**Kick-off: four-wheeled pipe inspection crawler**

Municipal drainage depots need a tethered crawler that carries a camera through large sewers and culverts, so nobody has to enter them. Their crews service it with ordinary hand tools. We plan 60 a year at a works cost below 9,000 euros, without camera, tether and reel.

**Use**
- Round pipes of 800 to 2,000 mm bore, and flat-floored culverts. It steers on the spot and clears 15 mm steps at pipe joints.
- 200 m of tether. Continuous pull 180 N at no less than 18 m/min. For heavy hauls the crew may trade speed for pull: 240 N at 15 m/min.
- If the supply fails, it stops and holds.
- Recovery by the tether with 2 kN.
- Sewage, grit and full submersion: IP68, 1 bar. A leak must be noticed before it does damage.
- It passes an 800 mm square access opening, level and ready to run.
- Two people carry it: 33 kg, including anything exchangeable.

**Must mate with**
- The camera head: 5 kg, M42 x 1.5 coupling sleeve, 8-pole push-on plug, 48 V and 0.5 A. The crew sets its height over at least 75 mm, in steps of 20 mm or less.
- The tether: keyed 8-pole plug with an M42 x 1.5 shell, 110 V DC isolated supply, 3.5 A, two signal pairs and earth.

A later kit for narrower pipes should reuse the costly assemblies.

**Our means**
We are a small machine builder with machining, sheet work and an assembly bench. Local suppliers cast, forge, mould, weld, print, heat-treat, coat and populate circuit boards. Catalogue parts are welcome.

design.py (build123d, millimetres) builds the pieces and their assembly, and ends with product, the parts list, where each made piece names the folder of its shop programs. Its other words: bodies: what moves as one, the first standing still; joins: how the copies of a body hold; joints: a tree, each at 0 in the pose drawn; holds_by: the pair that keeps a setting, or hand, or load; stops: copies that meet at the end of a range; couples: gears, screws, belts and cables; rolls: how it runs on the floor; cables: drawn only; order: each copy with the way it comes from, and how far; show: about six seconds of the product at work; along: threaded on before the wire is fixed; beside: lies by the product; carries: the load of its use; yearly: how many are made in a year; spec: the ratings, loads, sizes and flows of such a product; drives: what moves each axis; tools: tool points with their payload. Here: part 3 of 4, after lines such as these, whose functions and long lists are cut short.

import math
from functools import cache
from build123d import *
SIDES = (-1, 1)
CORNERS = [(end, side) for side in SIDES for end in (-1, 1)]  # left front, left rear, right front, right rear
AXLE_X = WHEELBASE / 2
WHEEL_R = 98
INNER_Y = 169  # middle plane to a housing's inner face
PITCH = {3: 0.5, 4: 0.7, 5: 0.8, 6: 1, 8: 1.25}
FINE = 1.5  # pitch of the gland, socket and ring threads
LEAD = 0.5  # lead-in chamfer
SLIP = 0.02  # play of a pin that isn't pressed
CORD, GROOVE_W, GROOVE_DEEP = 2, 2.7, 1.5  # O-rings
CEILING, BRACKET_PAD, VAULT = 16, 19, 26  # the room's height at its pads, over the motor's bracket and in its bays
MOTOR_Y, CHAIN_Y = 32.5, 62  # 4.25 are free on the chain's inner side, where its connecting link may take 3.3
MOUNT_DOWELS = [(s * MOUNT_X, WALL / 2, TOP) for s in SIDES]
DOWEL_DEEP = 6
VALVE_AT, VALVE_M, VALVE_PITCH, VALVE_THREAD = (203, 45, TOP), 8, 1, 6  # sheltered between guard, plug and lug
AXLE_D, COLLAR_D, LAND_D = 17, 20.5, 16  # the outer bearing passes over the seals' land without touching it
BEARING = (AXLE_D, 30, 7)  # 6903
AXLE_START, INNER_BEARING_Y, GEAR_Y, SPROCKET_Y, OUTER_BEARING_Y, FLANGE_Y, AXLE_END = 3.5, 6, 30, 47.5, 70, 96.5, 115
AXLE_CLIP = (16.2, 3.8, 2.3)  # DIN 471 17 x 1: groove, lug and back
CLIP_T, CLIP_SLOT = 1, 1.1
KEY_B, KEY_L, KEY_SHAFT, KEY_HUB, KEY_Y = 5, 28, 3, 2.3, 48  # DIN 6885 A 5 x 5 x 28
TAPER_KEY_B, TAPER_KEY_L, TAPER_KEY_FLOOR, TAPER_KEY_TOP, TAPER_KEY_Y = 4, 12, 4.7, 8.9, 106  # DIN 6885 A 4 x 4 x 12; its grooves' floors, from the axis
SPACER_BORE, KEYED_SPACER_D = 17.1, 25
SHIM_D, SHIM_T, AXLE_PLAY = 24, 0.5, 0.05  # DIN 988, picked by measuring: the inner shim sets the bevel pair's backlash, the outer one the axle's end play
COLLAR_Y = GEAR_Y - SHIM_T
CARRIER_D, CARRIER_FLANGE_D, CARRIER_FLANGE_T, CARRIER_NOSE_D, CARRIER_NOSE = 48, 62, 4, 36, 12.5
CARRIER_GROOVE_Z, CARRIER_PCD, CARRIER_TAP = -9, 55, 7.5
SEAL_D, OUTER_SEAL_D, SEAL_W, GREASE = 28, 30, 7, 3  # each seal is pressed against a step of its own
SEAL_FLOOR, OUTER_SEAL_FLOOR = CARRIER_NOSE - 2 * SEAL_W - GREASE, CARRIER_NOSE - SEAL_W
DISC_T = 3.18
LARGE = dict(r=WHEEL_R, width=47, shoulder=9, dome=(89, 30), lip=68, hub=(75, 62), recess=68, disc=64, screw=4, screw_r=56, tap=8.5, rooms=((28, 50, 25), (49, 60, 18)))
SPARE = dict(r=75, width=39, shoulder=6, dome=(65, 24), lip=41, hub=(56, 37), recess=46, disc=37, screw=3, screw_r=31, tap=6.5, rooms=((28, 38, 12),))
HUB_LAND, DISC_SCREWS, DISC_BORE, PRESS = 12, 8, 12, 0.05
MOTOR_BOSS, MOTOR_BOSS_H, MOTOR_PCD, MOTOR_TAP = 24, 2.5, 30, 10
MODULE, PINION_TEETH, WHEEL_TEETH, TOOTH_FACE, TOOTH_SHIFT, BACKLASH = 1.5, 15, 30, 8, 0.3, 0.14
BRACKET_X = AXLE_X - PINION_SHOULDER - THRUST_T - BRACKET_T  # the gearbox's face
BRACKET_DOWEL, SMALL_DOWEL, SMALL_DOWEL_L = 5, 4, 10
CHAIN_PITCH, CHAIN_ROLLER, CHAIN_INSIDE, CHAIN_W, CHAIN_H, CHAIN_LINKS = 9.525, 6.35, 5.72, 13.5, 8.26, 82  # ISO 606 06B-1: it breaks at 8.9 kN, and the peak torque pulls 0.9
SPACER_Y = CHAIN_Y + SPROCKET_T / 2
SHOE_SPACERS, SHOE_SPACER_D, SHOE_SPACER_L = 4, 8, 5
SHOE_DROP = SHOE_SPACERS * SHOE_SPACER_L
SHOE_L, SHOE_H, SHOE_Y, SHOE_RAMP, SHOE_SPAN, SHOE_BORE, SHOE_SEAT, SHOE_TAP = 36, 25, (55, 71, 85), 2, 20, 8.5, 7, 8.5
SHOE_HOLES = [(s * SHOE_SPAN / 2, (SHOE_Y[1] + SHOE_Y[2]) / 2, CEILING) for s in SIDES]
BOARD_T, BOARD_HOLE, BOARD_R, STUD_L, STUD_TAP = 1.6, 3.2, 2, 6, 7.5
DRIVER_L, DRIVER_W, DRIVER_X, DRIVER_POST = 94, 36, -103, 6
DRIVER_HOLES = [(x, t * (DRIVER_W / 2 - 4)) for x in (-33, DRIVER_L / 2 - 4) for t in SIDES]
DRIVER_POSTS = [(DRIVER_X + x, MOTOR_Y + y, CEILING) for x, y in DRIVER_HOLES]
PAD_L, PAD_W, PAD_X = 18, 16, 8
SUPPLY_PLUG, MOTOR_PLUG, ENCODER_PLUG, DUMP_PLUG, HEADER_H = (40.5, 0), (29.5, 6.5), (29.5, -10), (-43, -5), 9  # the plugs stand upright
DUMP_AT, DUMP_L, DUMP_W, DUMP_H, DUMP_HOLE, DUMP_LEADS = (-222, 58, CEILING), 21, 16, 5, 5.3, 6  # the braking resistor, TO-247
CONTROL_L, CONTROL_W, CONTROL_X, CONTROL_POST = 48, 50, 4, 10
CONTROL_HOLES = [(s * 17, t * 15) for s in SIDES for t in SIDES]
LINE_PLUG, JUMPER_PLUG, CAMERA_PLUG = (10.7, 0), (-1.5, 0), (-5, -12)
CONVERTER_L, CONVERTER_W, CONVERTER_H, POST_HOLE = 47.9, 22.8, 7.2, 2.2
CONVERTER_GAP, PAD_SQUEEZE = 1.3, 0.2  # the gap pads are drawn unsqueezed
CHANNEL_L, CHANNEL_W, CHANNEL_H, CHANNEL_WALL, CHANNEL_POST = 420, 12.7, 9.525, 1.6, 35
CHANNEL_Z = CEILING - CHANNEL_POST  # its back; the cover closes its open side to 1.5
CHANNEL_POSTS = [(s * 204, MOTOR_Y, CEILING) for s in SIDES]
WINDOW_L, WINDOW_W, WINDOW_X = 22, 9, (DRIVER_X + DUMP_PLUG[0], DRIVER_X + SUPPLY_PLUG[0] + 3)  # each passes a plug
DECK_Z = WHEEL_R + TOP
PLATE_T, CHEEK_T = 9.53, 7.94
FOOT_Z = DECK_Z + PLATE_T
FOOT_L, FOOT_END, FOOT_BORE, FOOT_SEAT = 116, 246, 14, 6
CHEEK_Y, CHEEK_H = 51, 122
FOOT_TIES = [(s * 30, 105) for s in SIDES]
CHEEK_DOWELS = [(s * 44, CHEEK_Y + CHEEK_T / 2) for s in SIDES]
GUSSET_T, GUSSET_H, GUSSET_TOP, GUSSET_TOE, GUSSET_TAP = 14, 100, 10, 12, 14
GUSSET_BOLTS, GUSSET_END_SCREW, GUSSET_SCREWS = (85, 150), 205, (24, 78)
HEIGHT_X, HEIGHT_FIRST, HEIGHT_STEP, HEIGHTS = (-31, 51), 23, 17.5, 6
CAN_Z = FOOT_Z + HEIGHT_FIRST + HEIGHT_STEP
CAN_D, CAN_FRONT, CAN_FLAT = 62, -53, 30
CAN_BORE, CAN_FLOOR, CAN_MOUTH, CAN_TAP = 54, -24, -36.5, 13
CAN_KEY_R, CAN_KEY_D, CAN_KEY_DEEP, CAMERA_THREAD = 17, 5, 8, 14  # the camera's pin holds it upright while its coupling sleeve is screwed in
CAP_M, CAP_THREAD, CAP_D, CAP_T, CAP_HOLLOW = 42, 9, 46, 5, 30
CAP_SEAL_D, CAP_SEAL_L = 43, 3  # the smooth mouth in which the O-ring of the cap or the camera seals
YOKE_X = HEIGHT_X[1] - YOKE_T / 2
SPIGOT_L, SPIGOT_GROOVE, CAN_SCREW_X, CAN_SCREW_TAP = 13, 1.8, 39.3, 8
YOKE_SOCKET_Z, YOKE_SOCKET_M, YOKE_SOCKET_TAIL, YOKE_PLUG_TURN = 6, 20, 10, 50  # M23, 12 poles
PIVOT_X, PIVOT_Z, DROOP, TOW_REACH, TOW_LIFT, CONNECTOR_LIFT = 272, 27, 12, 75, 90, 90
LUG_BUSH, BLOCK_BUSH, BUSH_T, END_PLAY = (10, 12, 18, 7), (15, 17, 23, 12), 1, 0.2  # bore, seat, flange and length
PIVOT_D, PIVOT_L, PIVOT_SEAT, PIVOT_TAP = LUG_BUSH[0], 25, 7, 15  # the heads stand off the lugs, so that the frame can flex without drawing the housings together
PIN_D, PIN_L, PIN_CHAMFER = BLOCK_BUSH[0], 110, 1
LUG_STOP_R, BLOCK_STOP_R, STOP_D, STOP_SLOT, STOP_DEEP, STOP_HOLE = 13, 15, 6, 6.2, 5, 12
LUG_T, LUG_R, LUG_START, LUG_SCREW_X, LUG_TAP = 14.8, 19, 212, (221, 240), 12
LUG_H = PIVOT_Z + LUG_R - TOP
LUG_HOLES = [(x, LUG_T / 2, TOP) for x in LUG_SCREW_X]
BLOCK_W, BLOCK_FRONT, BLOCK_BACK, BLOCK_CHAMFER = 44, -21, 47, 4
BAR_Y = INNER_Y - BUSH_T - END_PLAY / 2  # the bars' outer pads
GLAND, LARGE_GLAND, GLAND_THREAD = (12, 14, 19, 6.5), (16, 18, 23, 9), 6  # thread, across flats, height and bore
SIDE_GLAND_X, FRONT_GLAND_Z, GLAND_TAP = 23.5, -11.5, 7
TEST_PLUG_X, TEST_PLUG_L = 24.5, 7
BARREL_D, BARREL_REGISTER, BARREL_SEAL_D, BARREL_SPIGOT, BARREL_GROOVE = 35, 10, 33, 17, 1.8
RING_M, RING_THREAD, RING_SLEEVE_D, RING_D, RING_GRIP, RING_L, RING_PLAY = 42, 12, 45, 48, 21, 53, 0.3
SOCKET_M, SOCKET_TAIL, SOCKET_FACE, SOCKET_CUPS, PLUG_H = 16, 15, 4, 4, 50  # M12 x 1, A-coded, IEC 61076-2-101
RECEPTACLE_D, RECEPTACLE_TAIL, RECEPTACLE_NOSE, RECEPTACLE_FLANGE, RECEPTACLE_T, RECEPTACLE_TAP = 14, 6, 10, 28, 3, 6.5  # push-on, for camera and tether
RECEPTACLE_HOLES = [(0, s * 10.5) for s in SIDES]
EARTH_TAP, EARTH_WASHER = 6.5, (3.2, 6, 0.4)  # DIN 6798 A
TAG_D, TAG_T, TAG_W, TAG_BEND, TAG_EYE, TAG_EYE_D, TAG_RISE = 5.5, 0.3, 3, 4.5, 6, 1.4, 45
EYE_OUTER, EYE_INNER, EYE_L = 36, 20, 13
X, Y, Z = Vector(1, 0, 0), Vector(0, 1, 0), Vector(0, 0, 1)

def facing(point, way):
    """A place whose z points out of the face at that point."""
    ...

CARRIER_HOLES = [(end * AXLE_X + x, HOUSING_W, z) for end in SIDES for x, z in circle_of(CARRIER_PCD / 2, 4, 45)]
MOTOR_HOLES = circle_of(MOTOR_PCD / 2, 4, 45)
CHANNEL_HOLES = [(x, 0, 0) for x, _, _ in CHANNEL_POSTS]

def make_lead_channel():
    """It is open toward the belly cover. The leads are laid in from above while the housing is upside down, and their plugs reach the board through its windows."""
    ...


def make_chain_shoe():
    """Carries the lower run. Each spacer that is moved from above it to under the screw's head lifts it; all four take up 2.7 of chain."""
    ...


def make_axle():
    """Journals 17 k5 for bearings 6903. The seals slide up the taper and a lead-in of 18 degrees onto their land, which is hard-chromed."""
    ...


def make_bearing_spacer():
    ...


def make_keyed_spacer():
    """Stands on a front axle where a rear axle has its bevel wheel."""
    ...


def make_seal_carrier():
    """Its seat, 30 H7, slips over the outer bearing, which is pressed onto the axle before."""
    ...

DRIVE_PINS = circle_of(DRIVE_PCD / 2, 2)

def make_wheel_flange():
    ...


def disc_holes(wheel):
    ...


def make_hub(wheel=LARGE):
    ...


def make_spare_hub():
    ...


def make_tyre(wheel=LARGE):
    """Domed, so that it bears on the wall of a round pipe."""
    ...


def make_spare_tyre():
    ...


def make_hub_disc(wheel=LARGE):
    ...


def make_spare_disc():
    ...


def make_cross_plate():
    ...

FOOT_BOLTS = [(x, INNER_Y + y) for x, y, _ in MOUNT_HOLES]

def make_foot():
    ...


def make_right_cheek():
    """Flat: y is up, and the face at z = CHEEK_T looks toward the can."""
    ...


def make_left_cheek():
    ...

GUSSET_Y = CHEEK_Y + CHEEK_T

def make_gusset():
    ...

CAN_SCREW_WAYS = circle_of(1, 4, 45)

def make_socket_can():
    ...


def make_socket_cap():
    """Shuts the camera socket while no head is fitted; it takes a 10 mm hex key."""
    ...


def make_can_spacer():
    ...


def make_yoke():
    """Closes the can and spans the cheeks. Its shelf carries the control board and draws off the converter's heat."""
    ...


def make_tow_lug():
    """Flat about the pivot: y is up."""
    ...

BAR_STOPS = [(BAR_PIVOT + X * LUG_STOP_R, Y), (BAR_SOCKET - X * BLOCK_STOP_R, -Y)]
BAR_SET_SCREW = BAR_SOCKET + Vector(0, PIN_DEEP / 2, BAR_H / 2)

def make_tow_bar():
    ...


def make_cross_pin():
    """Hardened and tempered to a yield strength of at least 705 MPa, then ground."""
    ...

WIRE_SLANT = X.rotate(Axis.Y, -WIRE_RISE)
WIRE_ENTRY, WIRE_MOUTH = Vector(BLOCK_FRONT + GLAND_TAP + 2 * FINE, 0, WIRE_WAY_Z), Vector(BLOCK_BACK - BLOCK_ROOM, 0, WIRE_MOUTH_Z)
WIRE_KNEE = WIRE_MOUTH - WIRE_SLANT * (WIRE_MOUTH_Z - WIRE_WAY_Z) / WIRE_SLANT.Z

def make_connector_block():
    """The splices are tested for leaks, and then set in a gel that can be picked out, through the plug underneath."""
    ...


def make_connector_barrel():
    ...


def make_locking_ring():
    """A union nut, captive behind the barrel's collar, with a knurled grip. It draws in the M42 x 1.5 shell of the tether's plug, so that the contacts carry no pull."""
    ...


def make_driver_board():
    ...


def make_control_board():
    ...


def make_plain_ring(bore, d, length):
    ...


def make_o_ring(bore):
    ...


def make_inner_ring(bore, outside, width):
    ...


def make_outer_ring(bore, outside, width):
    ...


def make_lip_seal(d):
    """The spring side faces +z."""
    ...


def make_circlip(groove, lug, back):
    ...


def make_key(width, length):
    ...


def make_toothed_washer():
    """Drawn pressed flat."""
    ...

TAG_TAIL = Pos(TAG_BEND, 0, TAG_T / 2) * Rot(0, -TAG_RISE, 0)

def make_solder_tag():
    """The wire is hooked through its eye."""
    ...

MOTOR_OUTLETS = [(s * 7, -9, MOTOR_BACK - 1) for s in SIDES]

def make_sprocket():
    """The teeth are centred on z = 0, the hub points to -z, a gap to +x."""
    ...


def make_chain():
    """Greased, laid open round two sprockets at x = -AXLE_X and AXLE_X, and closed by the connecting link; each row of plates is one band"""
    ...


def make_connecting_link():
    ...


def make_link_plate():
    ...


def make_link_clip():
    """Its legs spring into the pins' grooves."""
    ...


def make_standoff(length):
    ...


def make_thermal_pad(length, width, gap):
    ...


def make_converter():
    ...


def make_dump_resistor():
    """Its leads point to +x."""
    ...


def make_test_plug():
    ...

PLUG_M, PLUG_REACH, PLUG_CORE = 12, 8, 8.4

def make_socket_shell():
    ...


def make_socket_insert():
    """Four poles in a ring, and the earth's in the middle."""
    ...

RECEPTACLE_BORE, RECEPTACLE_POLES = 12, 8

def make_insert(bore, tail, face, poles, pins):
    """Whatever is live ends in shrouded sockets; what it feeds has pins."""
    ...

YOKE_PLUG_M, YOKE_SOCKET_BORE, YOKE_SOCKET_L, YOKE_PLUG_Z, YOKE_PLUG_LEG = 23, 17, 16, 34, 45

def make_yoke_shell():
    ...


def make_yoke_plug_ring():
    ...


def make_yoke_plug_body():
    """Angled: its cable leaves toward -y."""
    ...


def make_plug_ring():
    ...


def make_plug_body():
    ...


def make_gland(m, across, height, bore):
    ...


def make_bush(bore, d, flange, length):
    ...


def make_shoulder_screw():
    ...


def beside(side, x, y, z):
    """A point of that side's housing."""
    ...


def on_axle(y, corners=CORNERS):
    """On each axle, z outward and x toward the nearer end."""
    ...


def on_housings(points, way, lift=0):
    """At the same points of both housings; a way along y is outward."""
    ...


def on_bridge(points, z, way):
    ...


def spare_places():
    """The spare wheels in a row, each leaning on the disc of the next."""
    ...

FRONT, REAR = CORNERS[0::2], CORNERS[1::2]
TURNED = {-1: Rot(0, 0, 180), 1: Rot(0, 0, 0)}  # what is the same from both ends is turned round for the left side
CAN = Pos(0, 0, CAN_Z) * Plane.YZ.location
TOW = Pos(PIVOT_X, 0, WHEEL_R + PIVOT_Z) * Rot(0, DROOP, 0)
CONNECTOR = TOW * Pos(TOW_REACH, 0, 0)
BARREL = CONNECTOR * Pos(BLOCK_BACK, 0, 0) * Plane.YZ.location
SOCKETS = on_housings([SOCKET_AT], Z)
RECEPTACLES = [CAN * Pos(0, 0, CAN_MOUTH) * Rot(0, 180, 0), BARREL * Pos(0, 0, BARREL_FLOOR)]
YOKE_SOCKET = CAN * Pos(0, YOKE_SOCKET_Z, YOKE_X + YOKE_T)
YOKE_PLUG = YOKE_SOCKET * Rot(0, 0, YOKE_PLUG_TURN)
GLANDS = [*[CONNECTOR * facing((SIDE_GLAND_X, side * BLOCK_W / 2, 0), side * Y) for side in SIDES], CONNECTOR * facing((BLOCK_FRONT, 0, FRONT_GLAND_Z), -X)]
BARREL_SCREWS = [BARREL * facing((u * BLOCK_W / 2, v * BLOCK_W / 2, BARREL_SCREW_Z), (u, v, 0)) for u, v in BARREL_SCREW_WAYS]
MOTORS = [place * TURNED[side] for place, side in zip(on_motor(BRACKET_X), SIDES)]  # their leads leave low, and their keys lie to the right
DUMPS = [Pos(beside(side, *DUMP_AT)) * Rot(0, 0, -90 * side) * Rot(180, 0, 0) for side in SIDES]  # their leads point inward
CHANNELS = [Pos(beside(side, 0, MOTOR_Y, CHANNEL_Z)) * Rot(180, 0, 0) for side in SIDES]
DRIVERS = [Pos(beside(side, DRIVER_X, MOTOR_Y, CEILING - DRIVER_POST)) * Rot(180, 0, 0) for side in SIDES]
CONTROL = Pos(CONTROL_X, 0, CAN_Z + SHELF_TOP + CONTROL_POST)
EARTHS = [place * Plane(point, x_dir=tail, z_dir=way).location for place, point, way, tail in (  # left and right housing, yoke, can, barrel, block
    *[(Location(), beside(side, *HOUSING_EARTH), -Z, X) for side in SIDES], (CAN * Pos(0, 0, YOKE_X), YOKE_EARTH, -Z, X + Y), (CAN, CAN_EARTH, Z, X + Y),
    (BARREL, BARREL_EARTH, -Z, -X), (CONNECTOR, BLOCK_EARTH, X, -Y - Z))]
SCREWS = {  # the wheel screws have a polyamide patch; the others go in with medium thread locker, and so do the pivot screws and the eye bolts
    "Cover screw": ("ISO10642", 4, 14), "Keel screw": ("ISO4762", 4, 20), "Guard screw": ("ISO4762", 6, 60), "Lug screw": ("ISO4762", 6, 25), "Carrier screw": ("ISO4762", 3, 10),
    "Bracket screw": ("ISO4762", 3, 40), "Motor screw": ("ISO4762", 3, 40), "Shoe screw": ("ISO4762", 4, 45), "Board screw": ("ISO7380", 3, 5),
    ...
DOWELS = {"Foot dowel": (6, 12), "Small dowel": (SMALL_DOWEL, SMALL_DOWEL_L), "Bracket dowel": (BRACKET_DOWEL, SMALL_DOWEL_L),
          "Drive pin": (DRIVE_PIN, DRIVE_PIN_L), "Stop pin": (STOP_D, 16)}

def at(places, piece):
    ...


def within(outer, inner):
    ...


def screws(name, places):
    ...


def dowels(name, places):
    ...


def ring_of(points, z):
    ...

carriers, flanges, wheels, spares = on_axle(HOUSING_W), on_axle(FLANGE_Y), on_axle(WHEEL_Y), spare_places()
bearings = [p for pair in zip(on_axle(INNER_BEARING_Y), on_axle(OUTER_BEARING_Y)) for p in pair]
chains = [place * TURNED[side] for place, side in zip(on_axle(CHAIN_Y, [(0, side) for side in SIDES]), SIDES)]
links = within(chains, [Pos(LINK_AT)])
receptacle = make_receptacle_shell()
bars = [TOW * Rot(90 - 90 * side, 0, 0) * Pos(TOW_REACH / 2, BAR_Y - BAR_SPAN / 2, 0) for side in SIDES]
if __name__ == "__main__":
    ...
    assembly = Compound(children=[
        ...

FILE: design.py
        *at(on_axle(0), make_axle()),  # Axle
        *at(within(on_axle(KEY_Y), [Pos(AXLE_D / 2 - KEY_SHAFT, 0, 0) * Rot(0, 90, 0)]), make_key(KEY_B, KEY_L)),  # Key
        *at(on_axle(GEAR_Y, FRONT), make_keyed_spacer()),  # Keyed spacer
        *at(on_axle(CHAIN_Y), make_sprocket()),  # Sprocket
        *at(within(on_axle(0), [Pos(0, 0, COLLAR_Y), Pos(0, 0, SPACER_Y)]), make_plain_ring(SPACER_BORE, SHIM_D, SHIM_T)),  # Shim
        *at(on_axle(SPACER_Y + SHIM_T), make_bearing_spacer()),  # Bearing spacer
        *at(on_axle(INNER_BEARING_Y - CLIP_T), make_circlip(*AXLE_CLIP)),  # Circlip
        *at(bearings, make_inner_ring(*BEARING)),  # Axle bearing inner ring
        *at(bearings, make_outer_ring(*BEARING)),  # Axle bearing outer ring
        *at(chains, make_chain()),  # Chain
        *at(links, make_connecting_link()),  # Connecting link
        *at(links, make_link_plate()),  # Link plate
        *at(links, make_link_clip()),  # Link clip
        *at([Pos(beside(side, 0, SHOE_Y[1], CEILING - SHOE_DROP)) * TURNED[side] for side in SIDES], make_chain_shoe()),  # Chain shoe
        *at([p for k in range(SHOE_SPACERS) for p in on_housings(SHOE_HOLES, -Z, k * SHOE_SPACER_L)], make_plain_ring(4.3, SHOE_SPACER_D, SHOE_SPACER_L)),  # Shoe spacer
        *screws("Shoe screw", on_housings(SHOE_HOLES, -Z, SHOE_DROP + SHOE_H - SHOE_SEAT)),  # Shoe screw
        *at(carriers, make_seal_carrier()),  # Seal carrier
        *at(within(carriers, [Pos(0, 0, CARRIER_GROOVE_Z + GROOVE_W / 2)]), make_o_ring(CARRIER_D - 2 * CORD)),  # Carrier O-ring
        *at(within(carriers, [facing((0, 0, SEAL_FLOOR + SEAL_W), -Z)]), make_lip_seal(SEAL_D)),  # Lip seal
        *at(within(carriers, [Pos(0, 0, OUTER_SEAL_FLOOR)]), make_lip_seal(OUTER_SEAL_D)),  # Outer lip seal
        *screws("Carrier screw", on_housings(CARRIER_HOLES, Y, CARRIER_FLANGE_T)),  # Carrier screw
        # wheels
        *at(within(on_axle(TAPER_KEY_Y), [Pos(TAPER_KEY_FLOOR, 0, 0) * Rot(0, 90, 0)]), make_key(TAPER_KEY_B, TAPER_KEY_L)),  # Flange key
        *at(flanges, make_wheel_flange()),  # Wheel flange
        *dowels("Drive pin", within(flanges, ring_of(DRIVE_PINS, 0))),  # Drive pin
        *at(wheels, make_hub()),  # Hub
        *at(wheels, make_tyre()),  # Tyre
        *at(within(wheels, [Pos(0, 0, LARGE["width"])]), make_hub_disc()),  # Hub disc
        *screws("Disc screw", within(wheels, ring_of(disc_holes(LARGE), LARGE["width"] + DISC_T))),  # Disc screw
        *screws("Wheel screw", within(wheels, [Pos(0, 0, LARGE["width"] + DISC_T)])),  # Wheel screw
        *at(spares, make_spare_hub()),  # Spare hub
        *at(spares, make_spare_tyre()),  # Spare tyre
        *at(within(spares, [Pos(0, 0, SPARE["width"])]), make_spare_disc()),  # Spare disc
        *screws("Spare disc screw", within(spares, ring_of(disc_holes(SPARE), SPARE["width"] + DISC_T))),  # Spare disc screw
        # bridge
        Pos(0, 0, DECK_Z - PLATE_T) * make_cross_plate(),  # Cross plate-1
        *at([Pos(0, 0, DECK_Z) * TURNED[side] for side in SIDES], make_foot()),  # Foot
        Pos(0, -GUSSET_Y, FOOT_Z) * Rot(0, 0, 180) * Rot(90, 0, 0) * make_left_cheek(),  # Left cheek-1
        Pos(0, GUSSET_Y, FOOT_Z) * Rot(90, 0, 0) * make_right_cheek(),  # Right cheek-1
        *at([TURNED[side] * Pos(-GUSSET_T / 2, GUSSET_Y, FOOT_Z) * Plane.YZ.location for side in SIDES], make_gusset()),  # Gusset
        *dowels("Small dowel", on_bridge(CHEEK_DOWELS, FOOT_Z - SMALL_DOWEL_L / 2, Z)),  # Small dowel
        *dowels("Foot dowel", on_housings(MOUNT_DOWELS, Z, -DOWEL_DEEP)),  # Foot dowel
        *screws("Foot screw", on_bridge(FOOT_BOLTS, FOOT_Z - FOOT_SEAT, Z)),  # Foot screw
        *screws("Bridge screw", on_bridge(FOOT_TIES, FOOT_Z, Z) + on_bridge([(0, GUSSET_END_SCREW)], DECK_Z, -Z)),  # Bridge screw
        *screws("Gusset bolt", on_bridge([(0, y) for y in GUSSET_BOLTS], DECK_Z - PLATE_T, -Z)),  # Gusset bolt
        *screws("Cheek screw", [facing((0, side * CHEEK_Y, FOOT_Z + z), -side * Y) for side in SIDES for z in GUSSET_SCREWS]),  # Cheek screw
        # camera socket
        CAN * make_socket_can(),  # Socket can-1
        CAN * Pos(0, 0, CAN_FRONT) * make_socket_cap(),  # Socket cap-1
        CAN * Pos(0, 0, CAN_FRONT + CAP_SEAL_L / 2) * make_o_ring(CAP_SEAL_D - 2 * CORD),  # Cap O-ring-1
        CAN * Pos(0, 0, YOKE_X) * make_yoke(),  # Yoke-1
        CAN * Pos(0, 0, YOKE_X - SPIGOT_L + SPIGOT_GROOVE + GROOVE_W / 2) * make_o_ring(CAN_BORE - 2 * CORD),  # Can O-ring-1
        *screws("Can screw", [CAN * facing((u * CAN_D / 2, v * CAN_D / 2, CAN_SCREW_X), (u, v, 0)) for u, v in CAN_SCREW_WAYS]),  # Can screw
        *at([facing((HEIGHT_X[0], side * CAN_FLAT, CAN_Z), side * Y) for side in SIDES], make_can_spacer()),  # Can spacer
        *screws("Spacer screw", [facing((HEIGHT_X[0], side * GUSSET_Y, CAN_Z), side * Y) for side in SIDES]),  # Spacer screw
        *screws("Yoke screw", [facing((HEIGHT_X[1], side * GUSSET_Y, CAN_Z), side * Y) for side in SIDES]),  # Yoke screw
        # electrics
        *at(DRIVERS, make_driver_board()),  # Driver board
        *at(on_housings(DRIVER_POSTS, -Z), make_standoff(DRIVER_POST)),  # Short standoff
        *at(within(DRIVERS, [facing((PAD_X, 0, 0), -Z)]), make_thermal_pad(PAD_L, PAD_W, DRIVER_POST)),  # Driver pad
        *at(DUMPS, make_dump_resistor()),  # Braking resistor
        *screws("Resistor screw", within(DUMPS, [Pos(0, 0, DUMP_H)])),  # Resistor screw
        *at(on_housings(CHANNEL_POSTS, -Z), make_standoff(CHANNEL_POST)),  # Channel standoff
        *at(CHANNELS, make_lead_channel()),  # Lead channel
        *screws("Channel screw", within(CHANNELS, [Pos(x, y, CHANNEL_WALL) for x, y, _ in CHANNEL_HOLES])),  # Channel screw

        *at(EARTHS, make_toothed_washer()),  # Earth washer
        *at(within(EARTHS, [Pos(0, 0, EARTH_WASHER[2])]), make_solder_tag()),  # Earth tag
        *screws("Earth screw", within(EARTHS, [Pos(0, 0, EARTH_WASHER[2] + TAG_T)])),  # Earth screw
        CONTROL * make_control_board(),  # Control board-1
        CONTROL * Pos(0, 0, CONVERTER_GAP - CONTROL_POST) * make_converter(),  # Converter-1
        CONTROL * Pos(0, 0, -CONTROL_POST) * make_thermal_pad(CONVERTER_L, CONVERTER_W, CONVERTER_GAP),  # Converter pad-1
        *at(within([CONTROL], ring_of(CONTROL_HOLES, -CONTROL_POST)), make_standoff(CONTROL_POST)),  # Long standoff
        *screws("Board screw", within(DRIVERS, ring_of(DRIVER_HOLES, BOARD_T)) + within([CONTROL], ring_of(CONTROL_HOLES, BOARD_T))),  # Board screw
        *at(SOCKETS, make_socket_shell()),  # Socket shell
        *at(SOCKETS, make_socket_insert()),  # Socket insert
        RECEPTACLES[0] * receptacle,  # Camera shell-1
        RECEPTACLES[0] * make_insert(RECEPTACLE_BORE, RECEPTACLE_TAIL, RECEPTACLE_NOSE, RECEPTACLE_POLES, False),  # Camera insert-1
        RECEPTACLES[1] * receptacle,  # Inlet shell-1
        RECEPTACLES[1] * make_insert(RECEPTACLE_BORE, RECEPTACLE_TAIL, RECEPTACLE_NOSE, RECEPTACLE_POLES, True),  # Inlet insert-1
        *screws("Receptacle screw", within(RECEPTACLES, ring_of(RECEPTACLE_HOLES, RECEPTACLE_T))),  # Receptacle screw
        YOKE_SOCKET * make_yoke_shell(),  # Yoke shell-1
        YOKE_SOCKET * make_insert(YOKE_SOCKET_BORE, YOKE_SOCKET_TAIL, YOKE_SOCKET_L - 1, 12, True),  # Yoke insert-1
        YOKE_PLUG * make_yoke_plug_ring(),  # Yoke plug ring-1
        YOKE_PLUG * make_yoke_plug_body(),  # Yoke plug body-1
        *at(within(SOCKETS, [Pos(0, 0, SOCKET_FACE)]), make_plug_ring()),  # Plug ring
        *at(within(SOCKETS, [Pos(0, 0, SOCKET_FACE)]), make_plug_body()),  # Plug body
        *at(GLANDS[:2], make_gland(*GLAND)),  # Gland
        GLANDS[2] * make_gland(*LARGE_GLAND),  # Large gland-1
        # tow frame
        *at([Pos(PIVOT_X, side * (INNER_Y + LUG_T / 2) + LUG_T / 2, WHEEL_R + PIVOT_Z) * Rot(90, 0, 0) for side in SIDES], make_tow_lug()),  # Tow lug
        *screws("Lug screw", on_housings(LUG_HOLES, Z, LUG_H)),  # Lug screw
        *at([TOW * facing((0, side * INNER_Y, 0), -side * Y) for side in SIDES], make_bush(*LUG_BUSH)),  # Lug bush
        *at([TOW * facing((0, side * (BAR_Y - PIVOT_SEAT), 0), side * Y) for side in SIDES], make_shoulder_screw()),  # Pivot screw
        *at(bars, make_tow_bar()),  # Tow bar
        *dowels("Stop pin", [bar * facing(point - way * STOP_HOLE, way) for point, way in BAR_STOPS for bar in bars]),  # Stop pin
        CONNECTOR * facing((0, -PIN_L / 2, 0), Y) * make_cross_pin(),  # Cross pin-1
        *screws("Set screw", within(bars, [Pos(BAR_SET_SCREW.X, BAR_SET_SCREW.Y, (PIN_D - SLIP) / 2 + SCREWS["Set screw"][2])])),  # Set screw
        CONNECTOR * make_connector_block(),  # Connector block-1
        *at([CONNECTOR * facing((0, side * BLOCK_W / 2, 0), side * Y) for side in SIDES], make_bush(*BLOCK_BUSH)),  # Block bush
        CONNECTOR * facing((TEST_PLUG_X, 0, -BLOCK_W / 2), -Z) * make_test_plug(),  # Test plug-1
        BARREL * Pos(0, 0, BARREL_GROOVE - BARREL_SPIGOT + GROOVE_W / 2) * make_o_ring(BARREL_SEAL_D - 2 * CORD),  # Barrel O-ring-1
        BARREL * make_connector_barrel(),  # Connector barrel-1
        *screws("Barrel screw", BARREL_SCREWS),  # Barrel screw
        BARREL * make_locking_ring(),  # Locking ring-1
    ])


# ---------------------------------------------------------------- the product

ALUMINIUM, STAINLESS, ANODISED, BRIGHT = "aluminium 6061-T6", "stainless steel 316", "anodised aluminium", "stainless steel"
GEAR_MOTOR = "planetary gear motor 36 mm, 48 V, 90 W, 75:1, 80 rpm, 5.4 N m, keyed shaft 10, with encoder and spring-applied brake 0.14 N m, 48 V, 6 W"
BEVEL_PAIR = "straight bevel gear, module 1.5, 2:1, teeth hardened, finish bored"
CHAIN = f"roller chain 06B-1, simplex, {CHAIN_LINKS} pitches, with its connecting link and spring clip"
NEEDLE_BEARING = "drawn cup needle bearing HK1612, 16 x 22 x 12"
SOCKET, PLUG = "sealed panel socket M12, A-coded, 5 poles, shielded, IP68, 60 V, 4 A, thread M16 x 1.5 with O-ring", "moulded cable plug M12, A-coded, 5 poles, shielded, IP68, 60 V, 4 A"
CAMERA, INLET = (f"sealed push-on flange receptacle with {kind}, 8 poles, keyed, shielded, IP68, 250 V, 7 A, tail 14 with O-ring" for kind in ("sockets", "pins"))
YOKE_INLET = "sealed panel connector M23 with pins, 12 poles, shielded, IP68, 160 V, 7 A, thread M20 x 1.5 with O-ring"
YOKE_OUTLET = "moulded angled cable connector M23 with sockets, 12 poles, shielded, IP68, 160 V, 7 A"
HOOK, STROP = "snap hook DIN 5299 C 80 x 8 with sprung gate, stainless A4, 230 kg", "carrying strop 200 long, 5 mm wire rope in rubber hose, 150 kg"


def made(material, finish, *names):
    return {name: {"folder": name.lower().replace(" ", "_"), "material": material, "finish": finish} for name in names}


def bought(name, material, finish, grams=None, *threads):
    return {"bought": name, "material": material, "finish": finish, **({"grams": grams} if grams else {}), **({"threads": list(threads)} if threads else {})}


def thread(male, d, pitch, z0, z1, x=0, y=0):
    return {"male": male, "d": d, "pitch": pitch, "from": [x, y, z0], "to": [x, y, z1]}


PANEL_THREAD, COUPLING_THREAD = thread(True, SOCKET_M, FINE, 0, -SOCKET_TAIL), thread(False, PLUG_M, 1, SOCKET_FACE, SOCKET_FACE - PLUG_REACH - 1)
PIECES = {
    **made(ALUMINIUM, ANODISED, "Left housing", "Right housing", "Belly cover", "Wheel guard", "Mirrored wheel guard", "Cross plate", "Foot", "Left cheek", "Right cheek",
           "Gusset", "Socket can", "Socket cap", "Yoke", "Hub", "Spare hub", "Hub disc", "Spare disc", "Tow bar", "Connector block"),
    **made(ALUMINIUM, "aluminium", "Motor bracket"),
    **made("aluminium 6063-T6", "aluminium", "Lead channel"),
    **made("case-hardening steel 16MnCr5", "bright steel", "Pinion shaft"),
    **made("stainless steel 420", BRIGHT, "Cross pin"),
    **made(STAINLESS, BRIGHT, "Axle", "Bearing spacer", "Keyed spacer", "Seal carrier", "Wheel flange", "Can spacer", "Tow lug", "Connector barrel"),
    **made("phosphor bronze", "nickel", "Locking ring"),  # it doesn't gall on barrel or plug
    **made("rubber NBR", "black rubber", "Tyre", "Spare tyre"),
    **made("acetal (POM)", "white plastic", "Chain shoe"),
    **made("polyethylene (HDPE)", "black plastic", "Keel"),
    **made("FR4", "green", "Driver board", "Control board"),
    **{name: bought(f"{standard} M{m}x{length}", STAINLESS, BRIGHT) for name, (standard, m, length) in SCREWS.items()},
    **{name: bought(f"ISO2338 {d}x{length}", STAINLESS, BRIGHT) for name, (d, length) in DOWELS.items()},
    **{f"Axle bearing {ring} ring": {"bought": "BEARING 6903"} for ring in ("inner", "outer")},
    "Pinion bearing cup": bought(NEEDLE_BEARING, "case-hardened sheet steel", "bright steel", 6.6),
    "Pinion bearing needles": bought(NEEDLE_BEARING, "bearing steel 100Cr6", "bright steel", 5.4),
    "Thrust washer": bought("sintered bronze thrust washer 16 x 24 x 1.5, oiled", "sintered bronze", "bronze", 2.5),
    "Shim": bought("shim ring 17 x 24 x 0.5, steel, DIN 988", "steel", "bright steel", 0.9),
    "Shoe spacer": bought("aluminium round spacer M4 x 5, plain, outside 8", "aluminium", "aluminium", 0.5),
    "Cap O-ring": bought("ORING 39x2", "rubber NBR", "black rubber"),
    "Carrier O-ring": bought("ORING 44x2", "rubber NBR", "black rubber"),
    "Can O-ring": bought("ORING 50x2", "rubber NBR", "black rubber"),
    "Barrel O-ring": bought("ORING 29x2", "rubber NBR", "black rubber"),
    "Cover cord": bought("O-ring 350 x 2, nitrile", "rubber NBR", "black rubber", 4.4),
    **{name: bought(f"rotary shaft seal {LAND_D} x {d} x {SEAL_W}, pressure type, nbr, stainless spring, 5 bar", "rubber NBR", "black rubber", grams)
       for name, d, grams in (("Lip seal", SEAL_D, 6), ("Outer lip seal", OUTER_SEAL_D, 7))},
    "Circlip": {**bought("shaft circlip DIN 471 17 x 1, groove 16.2 x 1.1", "spring steel", "blackened spring steel", 0.8), "flexible": True},
    "Pinion pin": {**bought("slotted spring pin ISO 8752 3 x 16, heavy duty, 6.32 kN", "spring steel", "oiled spring steel", 0.5), "flexible": True},
    "Motor key": bought("parallel key DIN6885 A 3 x 3 x 18, steel C45", "steel C45", "bright steel", 1.2),
    "Key": bought("parallel key DIN6885 A 5 x 5 x 28, steel C45", "steel C45", "bright steel", 5.3),
    "Flange key": bought("parallel key DIN6885 A 4 x 4 x 12, stainless A4", STAINLESS, BRIGHT, 1.4),
    "Gearbox": bought(GEAR_MOTOR, "steel", "steel", 290, *[thread(False, 3, PITCH[3], 0, -MOTOR_TAP, x, y) for x, y in MOTOR_HOLES]),
    "Motor": bought(GEAR_MOTOR, "steel", "black paint", 455),
    "Motor shaft": bought(GEAR_MOTOR, "steel C45", "steel", 22),
    "Bevel pinion": bought(BEVEL_PAIR + ", 15 teeth, bore 10 H7, pin hole 3", "steel C45", "blackened steel", 27),
    "Bevel wheel": bought(BEVEL_PAIR + ", 30 teeth, bore 17 H7, keyway 5", "steel C45", "blackened steel", 84),
    "Sprocket": bought("sprocket 06B-1, 13 teeth, hardened, bore 17, keyway 5", "steel C45", "steel", 71),
    "Chain": bought(CHAIN, "steel", "grey steel", 316),
    "Connecting link": bought(CHAIN, "steel", "grey steel", 2.8),
    "Link plate": bought(CHAIN, "steel", "grey steel", 0.9),
    "Link clip": {**bought(CHAIN, "spring steel", "blackened spring steel", 0.3), "flexible": True},
    "Fill valve": bought("air fill valve M8 x 1 with sealing ring and cap, 10 bar", STAINLESS, BRIGHT, 9, thread(True, VALVE_M, VALVE_PITCH, 0, -VALVE_THREAD)),
    "Test plug": bought("screw plug DIN 906 M8 x 1, stainless A4, with thread sealant", STAINLESS, BRIGHT, 2.3, thread(True, VALVE_M, VALVE_PITCH, 0, -TEST_PLUG_L)),
    "Short standoff": bought("brass spacer bolt M3 x 6, male-female", "brass", "brass", 1.4,
                             thread(True, 3, PITCH[3], 0, -STUD_L), thread(False, 3, PITCH[3], DRIVER_POST, 1.5)),
    "Long standoff": bought("brass spacer bolt M3 x 10, male-female", "brass", "brass", 2.3,
                            thread(True, 3, PITCH[3], 0, -STUD_L), thread(False, 3, PITCH[3], CONTROL_POST, CONTROL_POST - 6)),
    "Channel standoff": bought("brass spacer bolt M3 x 35, male-female", "brass", "brass", 7.6,
                               thread(True, 3, PITCH[3], 0, -STUD_L), thread(False, 3, PITCH[3], CHANNEL_POST, CHANNEL_POST - 6)),
    "Earth tag": bought("solder tag M3, tail bent up 45 deg", "brass, tinned", "tinned", 0.1),
    "Earth washer": bought("toothed washer DIN 6798 A 3.2, stainless A2", "stainless steel 304", BRIGHT, 0.05),
    "Driver pad": bought("self-adhesive thermal gap pad, 6 W/mK, cut to 18 x 16", "silicone", "grey rubber", 5),
    "Converter pad": bought("self-adhesive thermal gap pad, 6 W/mK, cut to 47.9 x 22.8", "silicone", "grey rubber", 5),
    "Converter": bought("isolated DC-DC converter module 110 V to 48 V, 320 W", "epoxy and copper", "black plastic", 29),
    "Braking resistor": bought("thick-film power resistor TO-247, 47 ohm, 100 W, insulated back", "epoxy and ceramic", "black plastic", 4),
    "Socket shell": bought(SOCKET, STAINLESS, BRIGHT, 17, PANEL_THREAD, COUPLING_THREAD),
    "Socket insert": bought(SOCKET, "pa66", "black plastic", 3),
    "Camera shell": bought(CAMERA, STAINLESS, BRIGHT, 17),
    "Camera insert": bought(CAMERA, "pa66", "black plastic", 3),
    "Inlet shell": bought(INLET, STAINLESS, BRIGHT, 17),
    "Inlet insert": bought(INLET, "pa66", "black plastic", 2),
    "Yoke shell": bought(YOKE_INLET, STAINLESS, BRIGHT, 36, thread(True, YOKE_SOCKET_M, FINE, 0, -YOKE_SOCKET_TAIL), thread(True, YOKE_PLUG_M, 1, YOKE_SOCKET_L, SOCKET_FACE)),
    "Yoke insert": bought(YOKE_INLET, "pa66", "black plastic", 7),
    "Yoke plug ring": bought(YOKE_OUTLET, STAINLESS, BRIGHT, 20, thread(False, YOKE_PLUG_M, 1, YOKE_SOCKET_L - PLUG_REACH, YOKE_SOCKET_L + 2)),
    "Yoke plug body": bought(YOKE_OUTLET, "TPU", "black plastic", 30),
    "Plug ring": bought(PLUG, STAINLESS, BRIGHT, 10, thread(True, PLUG_M, 1, 0, -PLUG_REACH)),
    "Plug body": bought(PLUG, "TPU", "black plastic", 7),
    "Gland": bought("brass EMC cable gland M12 x 1.5 with O-ring, cable 3 to 6.5 mm, IP68", "brass", "nickel-plated", 15, thread(True, GLAND[0], FINE, 0, -GLAND_THREAD)),
    "Large gland": bought("brass EMC cable gland M16 x 1.5 with O-ring, cable 5 to 9 mm, IP68", "brass", "nickel-plated", 25, thread(True, LARGE_GLAND[0], FINE, 0, -GLAND_THREAD)),
    "Lug bush": bought("flanged plain bush 10 x 12 x 7, flange 18, plastic", "filled pa6 with solid lubricant", "dark grey plastic", 0.5),
    "Block bush": bought("flanged plain bush 15 x 17 x 12, flange 23, plastic", "filled pa6 with solid lubricant", "dark grey plastic", 1.1),
    "Pivot screw": bought("shoulder screw 10 x 25, M8, ISO 7379, stainless A4", STAINLESS, BRIGHT, 30, thread(True, 8, PITCH[8], -2.8, -13)),
    "Eye bolt": bought("eye bolt M6, 75 kg, stainless A2", "stainless steel 304", BRIGHT, 45, thread(True, 6, PITCH[6], 0, -EYE_L)),
    "Snap hook": bought(HOOK, STAINLESS, BRIGHT, 55),
    "Hook gate": bought(HOOK, STAINLESS, BRIGHT, 11),
    "Left strop": bought(STROP, "stainless steel wire rope", "black rubber", 55),
    "Right strop": bought(STROP, "stainless steel wire rope", "black rubber", 55),
}
PIECES["Socket can"]["threads"] = [thread(False, CAP_M, FINE, CAN_FRONT + CAP_SEAL_L + LEAD, CAN_FRONT + CAMERA_THREAD)]
PIECES["Socket cap"]["threads"] = [thread(True, CAP_M, FINE, CAP_SEAL_L, CAP_THREAD)]
PIECES["Locking ring"]["threads"] = [thread(False, RING_M, FINE, RING_L, RING_L - RING_THREAD)]


def one(name, k):
    return f"{name}-{k + 1}"


def lot(name, k, count):
    """The k-th set of so many copies."""
    return [one(name, k * count + i) for i in range(count)]


def put(copies, way, travel):
    return {"put": [copies] if isinstance(copies, str) else copies, "from": list(way), "travel": travel}


def first(copy):
    return {"put": [copy]}


def group(name, *steps):
    return {"group": name, "steps": list(steps)}


def pointing(place, way=Z):
    return (Rot(place.orientation) * Pos(way)).position


def rings(k):
    return [one(f"Axle bearing {ring} ring", k) for ring in ("inner", "outer")]


def earth_steps(k):
    return [put(one(f"Earth {part}", k), pointing(EARTHS[k]), 10) for part in ("washer", "tag", "screw")]


def needle_bearing(k):
    return [one(f"Pinion bearing {part}", k) for part in ("cup", "needles")]


SIDE_NAMES = ("left", "right")
HOUSINGS = ("Left housing-1", "Right housing-1")
CHEEKS = ("Left cheek-1", "Right cheek-1")
STROPS = ("Left strop-1", "Right strop-1")
GUARDS = ("Mirrored wheel guard-1", "Wheel guard-1", "Wheel guard-2", "Mirrored wheel guard-2")
WHEELS = [f"{SIDE_NAMES[side > 0]} {'rear' if end > 0 else 'front'} wheel" for end, side in CORNERS]


def gear_of(c):
    return one("Bevel wheel" if c % 2 else "Keyed spacer", c // 2)


def turning(c):
    return [*[one(name, c) for name in ("Axle", "Key", "Flange key", "Sprocket", "Bearing spacer", "Circlip", "Wheel flange", "Hub", "Tyre", "Hub disc", "Wheel screw")], gear_of(c),
            *lot("Axle bearing inner ring", c, 2), *lot("Shim", c, 2), *lot("Drive pin", c, 2), *lot("Disc screw", c, DISC_SCREWS)]


def side_steps(k):
    """One side housing with its drive, built upside down on the bench."""
    name, out, corners = SIDE_NAMES[k], SIDES[k] * Y, (2 * k, 2 * k + 1)
    steps = [group(f"{name} pinion shaft", first(one("Pinion shaft", k)), put(one("Bevel pinion", k), X, 20), put(one("Pinion pin", k), Z, 20)),
             group(f"{name} gear motor", {"put": [one(part, k) for part in ("Gearbox", "Motor", "Motor shaft")]}, put(one("Motor key", k), Y, 5)),
             group(f"{name} motor", first(one("Motor bracket", k)), put(needle_bearing(2 * k), -X, 20), put(needle_bearing(2 * k + 1), X, 15), put(f"@{name} gear motor", -X, 30),
                   put(lot("Motor screw", k, 4), X, 45), put(one("Thrust washer", k), X, 5), put(f"@{name} pinion shaft", X, 40), put(one("Shaft set screw", k), -Z, 15))]
    for c in corners:
        steps += [group(f"axle {c + 1}", first(one("Axle", c)), put(one("Shim", 2 * c), out, 90), put(one("Key", c), CORNERS[c][0] * X, 10), put(gear_of(c), out, 90),
                        put(one("Sprocket", c), out, 70), put(one("Shim", 2 * c + 1), out, 55), put(one("Bearing spacer", c), out, 55), put(rings(2 * c + 1), out, 50),
                        put(rings(2 * c), -out, 15), put(one("Circlip", c), -out, 5)),
                  group(f"carrier {c + 1}", first(one("Seal carrier", c)), put(one("Lip seal", c), out, 20), put(one("Outer lip seal", c), out, 10),
                        put(one("Carrier O-ring", c), -out, 10))]
    return [*steps, group(
        f"{name} side", first(HOUSINGS[k]), put(lot("Bracket dowel", k, 2), -Z, 60), put(f"@{name} motor", -Z, 60), put(lot("Bracket screw", k, 4), -Z, 60),
        *[step for c in corners for step in (put(f"@axle {c + 1}", out, 85), put(f"@carrier {c + 1}", out, 50), put(lot("Carrier screw", c, 4), out, 15))],
        {"put": [one("Chain", k)], "in_place": "threaded"}, put(one("Connecting link", k), out, 15), put(one("Link plate", k), -out, 4), put(one("Link clip", k), -out, 2),
        *[put(lot("Shoe spacer", 2 * level + k, 2), -Z, 50) for level in range(SHOE_SPACERS)],
        put(one("Chain shoe", k), -Z, 50), put(lot("Shoe screw", k, 2), -Z, 60),
        put(one("Braking resistor", k), -Z, 50), put(one("Resistor screw", k), -Z, 55),
        put(lot("Short standoff", k, 4), -Z, 55), put(one("Driver pad", k), -Z, 50), put(one("Driver board", k), -Z, 45), put(lot("Board screw", k, 4), -Z, 50),
        put([one("Socket shell", k), one("Socket insert", k)], Z, 25), put(one("Fill valve", k), Z, 10), *earth_steps(k),
        put(lot("Channel standoff", k, 2), -Z, 55), put(one("Lead channel", k), -Z, 15), put(lot("Channel screw", k, 2), -Z, 20), put(one("Cover cord", k), -Z, 10),
        put(one("Belly cover", k), -Z, 20), put(lot("Cover screw", k, 12), -Z, 20), put(one("Keel", k), -Z, 25), put(lot("Keel screw", k, 4), -Z, 60),
        *[put(GUARDS[c], Z, 20) for c in corners], put(lot("Guard screw", k, 4), Z, 70), put(lot("Foot dowel", k, 2), Z, 10))]


def bridge_steps(k):
    name, out = SIDE_NAMES[k], SIDES[k] * Y
    return [group(f"{name} cheek", first(CHEEKS[k]), put(lot("Small dowel", k, 2), -Z, 10)),
            group(f"{name} bracket", first(one("Foot", k)), put(f"@{name} cheek", Z, 10), put(one("Gusset", k), Z, 20), put(lot("Cheek screw", k, 2), -out, 25),
                  put(one("Bridge screw", 4 + k), -Z, 25))]


def cured(tyre):
    return {"put": [tyre], "in_place": "poured"}  # the rubber is pressed and cured onto the hub in a mould


def wheel_steps(c):
    out = CORNERS[c][1] * Y
    return [group(f"flange {c + 1}", first(one("Wheel flange", c)), put(lot("Drive pin", c, 2), out, 15)),
            group(f"wheel {c + 1}", first(one("Hub", c)), cured(one("Tyre", c)), put(one("Hub disc", c), out, 10), put(lot("Disc screw", c, DISC_SCREWS), out, 15)),
            put(one("Flange key", c), CORNERS[c][0] * X, 5), put(f"@flange {c + 1}", out, 25), put(f"@wheel {c + 1}", out, 40), put(one("Wheel screw", c), out, 40)]


def spare_steps(c):
    up = pointing(spare_places()[c])
    return [group(f"spare wheel {c + 1}", first(one("Spare hub", c)), cured(one("Spare tyre", c)), put(one("Spare disc", c), up, 10),
                  put(lot("Spare disc screw", c, DISC_SCREWS), up, 12)), put(f"@spare wheel {c + 1}", Z, 60)]


AFT = pointing(TOW, X)
ALL_GLANDS = [*lot("Gland", 0, 2), "Large gland-1"]
ORDER = [
    *bridge_steps(0), *bridge_steps(1), *side_steps(0), *side_steps(1),
    group("yoke", first("Yoke-1"), put(["Yoke shell-1", "Yoke insert-1"], X, 20), put("Fill valve-3", X, 10), put("Can O-ring-1", -X, 60),
          put(lot("Long standoff", 0, 4), Z, 10), put("Converter pad-1", Z, 15)),
    group("control", first("Control board-1"), put("Converter-1", -Z, 10)),
    group("cap", first("Socket cap-1"), put("Cap O-ring-1", X, 12)),
    group("can", first("Socket can-1"), put(["Camera shell-1", "Camera insert-1"], -X, 35), put(lot("Receptacle screw", 0, 2), -X, 25), put("@cap", -X, 12), *earth_steps(3)),
    group("camera socket", first("@yoke"), put("@control", Z, 20), put(lot("Board screw", 2, 4), Z, 10), *earth_steps(2), put("@can", -X, 70),
          *[put(one("Can screw", i), (0, u, v), 15) for i, (u, v) in enumerate(CAN_SCREW_WAYS)], *[put(one("Can spacer", k), side * Y, 10) for k, side in enumerate(SIDES)]),
    group("barrel", first("Connector barrel-1"), put(["Inlet shell-1", "Inlet insert-1"], AFT, 45), put(lot("Receptacle screw", 1, 2), AFT, 35), put("Locking ring-1", -AFT, 75),
          put("Barrel O-ring-1", -AFT, 5), *earth_steps(4)),
    group("connector", first("Connector block-1"), *[put(one("Block bush", k), side * Y, 12) for k, side in enumerate(SIDES)],
          *[put(gland, pointing(place), 10) for gland, place in zip(ALL_GLANDS, GLANDS)], *earth_steps(5), put("@barrel", AFT, 25),
          *[put(one("Barrel screw", i), pointing(place), 15) for i, place in enumerate(BARREL_SCREWS)], put("Test plug-1", -pointing(TOW), 10)),
    *[group(f"{name} bar", first(one("Tow bar", k)), put(one("Stop pin", k), side * Y, 15), put(one("Stop pin", 2 + k), -side * Y, 15)) for k, (name, side) in enumerate(zip(SIDE_NAMES, SIDES))],
    *[group(f"{name} lug", first(one("Tow lug", k)), put(one("Lug bush", k), -side * Y, 10)) for k, (name, side) in enumerate(zip(SIDE_NAMES, SIDES))],
    group("tow frame", first("@left bar"), put("Cross pin-1", Y, 35), put("@connector", Y, 85), put("@right bar", Y, 35),
          *[step for k, (name, side) in enumerate(zip(SIDE_NAMES, SIDES)) for step in (
              put(one("Set screw", k), side * pointing(TOW), 8), put(f"@{name} lug", side * Y, 15), put(one("Pivot screw", k), side * Y, 45))]),
    first("Cross plate-1"),
    *[step for k, name in enumerate(SIDE_NAMES) for step in (
        put(f"@{name} bracket", Z, 20), put(lot("Bridge screw", k, 2), Z, 25), put(lot("Gusset bolt", k, 2), -Z, 35), put(f"@{name} side", -Z, 80), put(lot("Foot screw", k, 4), Z, 20))],
    put("@camera socket", Z, 120),
    *[step for k, side in enumerate(SIDES) for step in (put(one("Yoke screw", k), side * Y, 25), put(one("Spacer screw", k), side * Y, 45))],
    put("@tow frame", Z, 40), put(lot("Lug screw", 0, 4), Z, 30),
    *[put([one("Plug ring", k), one("Plug body", k)], Z, 15) for k in range(2)], put(["Yoke plug ring-1", "Yoke plug body-1"], X, 15),
    *[step for c in range(4) for step in wheel_steps(c)],
    *[put(one("Eye bolt", c), -end * X, EYE_L + 1) for c, (end, _) in enumerate(CORNERS)],
    *[{"put": [one("Snap hook", c), one("Hook gate", c)], "in_place": "opened"} for c in range(4)],  # only the gate swings open; the hook doesn't bend
    *[{"put": [strop], "in_place": "threaded"} for strop in STROPS],  # its eyes are clipped in through the gates
    *[step for c in reversed(range(4)) for step in spare_steps(c)],
]

JOINS = [
    *[join for c in range(4) for join in (
        [one("Tyre", c), one("Hub", c), "overmould"], [one("Spare tyre", c), one("Spare hub", c), "overmould"],
        [one("Hub disc", c), one("Hub", c), "press"], [one("Spare disc", c), one("Spare hub", c), "press"],
        *[[ring, one("Axle", c), "press"] for ring in lot("Axle bearing inner ring", c, 2)], [one("Circlip", c), one("Axle", c), "snap"],
        *[[one(seal, c), one("Seal carrier", c), "press"] for seal in ("Lip seal", "Outer lip seal")],
        *[[pin, one("Wheel flange", c), "press"] for pin in lot("Drive pin", c, 2)],
        [one("Snap hook", c), one("Eye bolt", c), "linked"], [STROPS[c // 2], one("Snap hook", c), "linked"], [one("Stop pin", c), one("Tow bar", c % 2), "press"])],
    *[join for k in range(2) for join in (
        *[[cup, one("Motor bracket", k), "press"] for cup in lot("Pinion bearing cup", k, 2)], [one("Link clip", k), one("Connecting link", k), "snap"],
        [one("Bevel pinion", k), one("Pinion shaft", k), "press"], *[[one("Pinion pin", k), one(part, k), "press"] for part in ("Pinion shaft", "Bevel pinion")],
        *[[pin, HOUSINGS[k], "press"] for pin in lot("Bracket dowel", k, 2)], *[[pin, CHEEKS[k], "press"] for pin in lot("Small dowel", k, 2)],
        *[[pin, HOUSINGS[k], "press"] for pin in lot("Foot dowel", k, 2)], [one("Driver pad", k), HOUSINGS[k], "glue"],
        [one("Lug bush", k), one("Tow lug", k), "press"], [one("Block bush", k), "Connector block-1", "press"], [one("Socket insert", k), one("Socket shell", k), "press"])],
    *[[f"{unit} insert-1", f"{unit} shell-1", "press"] for unit in ("Camera", "Inlet", "Yoke")],
    ["Converter-1", "Control board-1", "solder"], ["Converter pad-1", "Yoke-1", "glue"],
]


def via(body, place, point, way=None):
    """A point of a cable, given in a place's own coordinates."""
    return [body, (place * Pos(point)).position, *([pointing(place, Vector(way).normalized())] if way else [])]


def cable(d, finish, *through):
    return {"d": d, "finish": finish, "through": list(through)}


HERE = Location()
CUPS, RECEPTACLE_CUPS, YOKE_CUPS = ((0, 0, -tail - SOCKET_CUPS) for tail in (SOCKET_TAIL, RECEPTACLE_TAIL, YOKE_SOCKET_TAIL))
SLACK = [(265, -1, 102), (230, -11, 99), (203, -13, 97), (184, 4, 96), (172, 38, 96), (156, 76, 100), (122, 88, 110), (98, 62, 132)]  # the middle jumper's bight lies at the axles' level, and reaches the top holes


def plugged(board, plug, lift=0):
    return via("frame", board, (*plug, BOARD_T + HEADER_H + lift), -Z)


def coil(centre, radius, start, end, turns):
    """A service loop in the can. It starts upward on its left, and winds toward the front."""
    count = round(turns * 8)
    return [via("frame", CAN, (centre[0] - radius * math.cos(k * math.pi / 4), centre[1] + radius * math.sin(k * math.pi / 4), start + (end - start) * k / count))
            for k in range(count + 1)]


def tagged(k):
    """The eye of an earth tag."""
    return via("frame" if k < 4 else "connector", EARTHS[k] * Pos(0, 0, EARTH_WASHER[2]) * TAG_TAIL, (TAG_EYE, 0, 0))


def in_block(*points):
    return [via("connector", CONNECTOR, point) for point in points]


def earth_wire(*through):
    return cable(1.6, "green-yellow plastic", *through)


INLET_CUPS = via("connector", RECEPTACLES[1], RECEPTACLE_CUPS, -Z)
LEAD_Z = CHANNEL_Z - CHANNEL_WALL - 4.5  # under the heads of the channel's screws


def side_cables(k):
    side, socket, board = SIDES[k], SOCKETS[k], DRIVERS[k]
    outside = [(276, 135, 100), (238, 143, 122), (211, 163, 148), (203, 198, 172), (197, 229, 200), (191, 244, 230), (200, 237, 256), (219, 219, 255), (227, 210, 226)]
    cups, gland = via("frame", socket, CUPS, -Z), via("connector", GLANDS[k], (0, 0, -GLAND_THREAD), Z)

    def inside(*points):
        return [via("frame", HERE, beside(side, *point)) for point in points]

    def in_channel(way, *xs):
        return [via("frame", HERE, beside(side, x, MOTOR_Y, LEAD_Z), way) for x in xs]
    return [
        cable(3, "grey plastic", INLET_CUPS, via("connector", CONNECTOR, (BLOCK_BACK - BARREL_SPIGOT + 4, side * 2, 0), -X), gland),
        earth_wire(tagged(5), *in_block((20, side * 10, 2)), gland),
        cable(6, "black rubber", gland, via("connector", GLANDS[k], (0, 0, GLAND[2] + 2), Z), via("tow frame", TOW, (92, side * 70, -3)), via("tow frame", TOW, (58, side * 104, -15)),
              *[via("frame", HERE, (x, side * y, z)) for x, y, z in outside], via("frame", socket, (0, 0, SOCKET_FACE + PLUG_H + 6), -Z), via("frame", socket, (0, 0, SOCKET_FACE + PLUG_H - 10), -Z)),
        earth_wire(cups, *inside((225, 44, 3), (221, 52, 3)), tagged(k)),
        cable(4, "grey plastic", cups, *inside((225.5, 38, -8), (221, 33.5, -20)), *in_channel(-X, CHANNEL_L / 2 - 1, 120, 40, WINDOW_X[1] + 13), plugged(board, SUPPLY_PLUG, 8), plugged(board, SUPPLY_PLUG)),
        *[cable(d, finish, via("frame", MOTORS[k], outlet, -Z), via("frame", board, (plug[0] + 9, -outlet[0], CEILING - DRIVER_POST - outlet[1] + 1)), plugged(board, plug))
          for outlet, plug, d, finish in zip(MOTOR_OUTLETS, (MOTOR_PLUG, ENCODER_PLUG), (3, 2.5), ("red plastic", "grey plastic"))],
        cable(2.5, "red plastic", via("frame", DUMPS[k], (DUMP_L - DUMP_HOLE + DUMP_LEADS, 0, DUMP_H / 2), X), *inside((-222, 28, 5), (-221.5, 31, -15)),
              *in_channel(X, 1 - CHANNEL_L / 2, WINDOW_X[0] - 14), *inside((WINDOW_X[0] - 3, MOTOR_Y, CHANNEL_Z)), plugged(board, DUMP_PLUG, 6), plugged(board, DUMP_PLUG)),
    ]


CABLES = [
    *side_cables(0), *side_cables(1),
    earth_wire(INLET_CUPS, *in_block((33, 0, 4), (27.5, -0.5, 5)), tagged(4)),
    earth_wire(tagged(4), *in_block((27, -8, 7), (27.5, -11, -2), (27.5, -4, -11), (27, 7, -9), (21, 9, -4), (19, 3, 0)), tagged(5)),
    earth_wire(tagged(5), *in_block((22, -5, -3), (20, -2, -7), WIRE_MOUTH)),
    cable(5, "grey plastic", INLET_CUPS, via("connector", CONNECTOR, (BLOCK_BACK - BARREL_SPIGOT + 6, 0, -2.5)), via("connector", CONNECTOR, WIRE_MOUTH, -WIRE_SLANT)),
    cable(6.5, "grey plastic", via("connector", CONNECTOR, WIRE_MOUTH, -WIRE_SLANT), *in_block(WIRE_KNEE + Z * 0.3, WIRE_ENTRY + Z * 0.6),
          via("connector", CONNECTOR, (BLOCK_FRONT + GLAND_THREAD, 0, FRONT_GLAND_Z - 1.2))),
    cable(8.5, "black rubber", via("connector", GLANDS[2], (0, 0, -GLAND_THREAD), Z), via("connector", GLANDS[2], (0, 0, LARGE_GLAND[2] + 2), Z),
          *[via("frame", HERE, point) for point in SLACK], *[via("frame", YOKE_PLUG, (0, -YOKE_PLUG_LEG + inward, YOKE_PLUG_Z), Y) for inward in (-3, 10)]),
    *[cable(d, finish, via("frame", YOKE_SOCKET, YOKE_CUPS, -Z), via("frame", CONTROL, (CONTROL_L / 2 + 3, y, z)), via("frame", CONTROL, top, -X), plugged(CONTROL, plug))
      for plug, y, z, top, d, finish in ((LINE_PLUG, -2, 15, (18.5, -1, 18.5), 2, "red plastic"), (JUMPER_PLUG, 3, 13, (9, 3, 23), 3.5, "grey plastic"))],
    earth_wire(via("frame", YOKE_SOCKET, YOKE_CUPS, -Z), via("frame", CAN, (-5.5, 8.5, YOKE_X - SPIGOT_L)), via("frame", CAN, (-7.5, 11, YOKE_X - SPIGOT_L - 4)), tagged(2)),
    # The can's earth wire and the camera lead are coiled: the can comes 90 off the yoke, and bares the whole board, before either is undone
    earth_wire(tagged(2), *coil((-15, 11), 6, 23, 2, 3.75)[3:], via("frame", CAN, (-18, 11, -8)), tagged(3)),
    cable(2.2, "grey plastic", via("frame", CONTROL, (*CAMERA_PLUG, BOARD_T + 6), Z), *coil((-2, 14), 10, -2, -14, 1.75), via("frame", RECEPTACLES[0], RECEPTACLE_CUPS, Z)),
]

product = {
    "name": "Four-wheel pipe inspection crawler",
    "yearly": 60,
    "pieces": PIECES,
    "bodies": {
        "frame": ["Cross plate-1"],
        **{wheel: turning(c) for c, wheel in enumerate(WHEELS)},
        **{f"{name} pinion": [one(part, k) for part in ("Motor shaft", "Motor key", "Pinion shaft", "Shaft set screw", "Bevel pinion", "Pinion pin")] for k, name in enumerate(SIDE_NAMES)},
        "tow frame": [*lot("Tow bar", 0, 2), *lot("Pivot screw", 0, 2), *lot("Stop pin", 0, 4), *lot("Set screw", 0, 2), "Cross pin-1"],
        "connector": ["Connector block-1", "Connector barrel-1", "Barrel O-ring-1", "Inlet shell-1", "Inlet insert-1", "Test plug-1", *lot("Block bush", 0, 2), *ALL_GLANDS,
                      *lot("Barrel screw", 0, 4), *lot("Receptacle screw", 1, 2), *[copy for part in ("washer", "tag", "screw") for copy in lot(f"Earth {part}", 2, 2)]],
        "locking ring": ["Locking ring-1"],
    },
    "joins": JOINS,
    "joints": [
        *[{"name": wheel, "type": "hinge", "on": "frame", "moves": wheel, "at": beside(side, end * AXLE_X, MOTOR_Y, 0), "axis": -Y} for wheel, (end, side) in zip(WHEELS, CORNERS)],
        *[{"name": f"{name} pinion", "type": "hinge", "on": "frame", "moves": f"{name} pinion", "at": beside(side, BRACKET_X, MOTOR_Y, 0), "axis": -side * X}
          for name, side in zip(SIDE_NAMES, SIDES)],
        {"name": "tow frame", "type": "hinge", "on": "frame", "moves": "tow frame", "at": TOW.position, "axis": -Y, "range": [0, DROOP + TOW_LIFT], "holds_by": "load"},
        {"name": "connector", "type": "hinge", "on": "tow frame", "moves": "connector", "at": CONNECTOR.position, "axis": -Y, "range": [0, CONNECTOR_LIFT], "holds_by": "load"},
        {"name": "locking ring", "type": "hinge", "on": "connector", "moves": "locking ring", "at": BARREL.position, "axis": AFT, "holds_by": "hand"},
    ],

    "stops": [
        *[{"joint": "tow frame", "at": angle, "between": [copy, "Tow lug-1"]} for angle, copy in ((0, "Tow bar-1"), (DROOP + TOW_LIFT, "Stop pin-1"))],
        *[{"joint": "connector", "at": angle, "between": ["Connector block-1", "Stop pin-3"]} for angle in (0, CONNECTOR_LIFT)],
    ],
    "couples": [couple for k, name in enumerate(SIDE_NAMES) for couple in (
        {"follows": f"{name} pinion", "drive": f"{name} rear wheel", "ratio": WHEEL_TEETH / PINION_TEETH, "between": [one("Bevel pinion", k), one("Bevel wheel", k)]},
        {"follows": f"{name} front wheel", "drive": f"{name} rear wheel", "between": lot("Sprocket", k, 2), "belt": one("Chain", k)})],
    # 5.4 N m at 80 rpm through the bevel pair, at 1.5 A; the drivers' limit of 2.5 A gives the peak. Each brake holds 21 N m at the wheels
    "drives": [{"joint": f"{name} rear wheel", "by": [one("Gearbox", k), one("Motor shaft", k)], "rated": 10, "peak": 18, "speed": 240, "brake": True} for k, name in enumerate(SIDE_NAMES)],
    "rolls": {"along": [-1, 0, 0], "wheels": [[wheel, one("Tyre", c)] for c, wheel in enumerate(WHEELS)]},
    "tools": [{"on": "Socket can-1", "at": [CAN_FRONT, 0, CAN_Z], "payload_kg": 5}],
    "beside": [copy for c in range(4) for copy in (*[one(f"Spare {part}", c) for part in ("hub", "tyre", "disc")], *lot("Spare disc screw", c, DISC_SCREWS))],
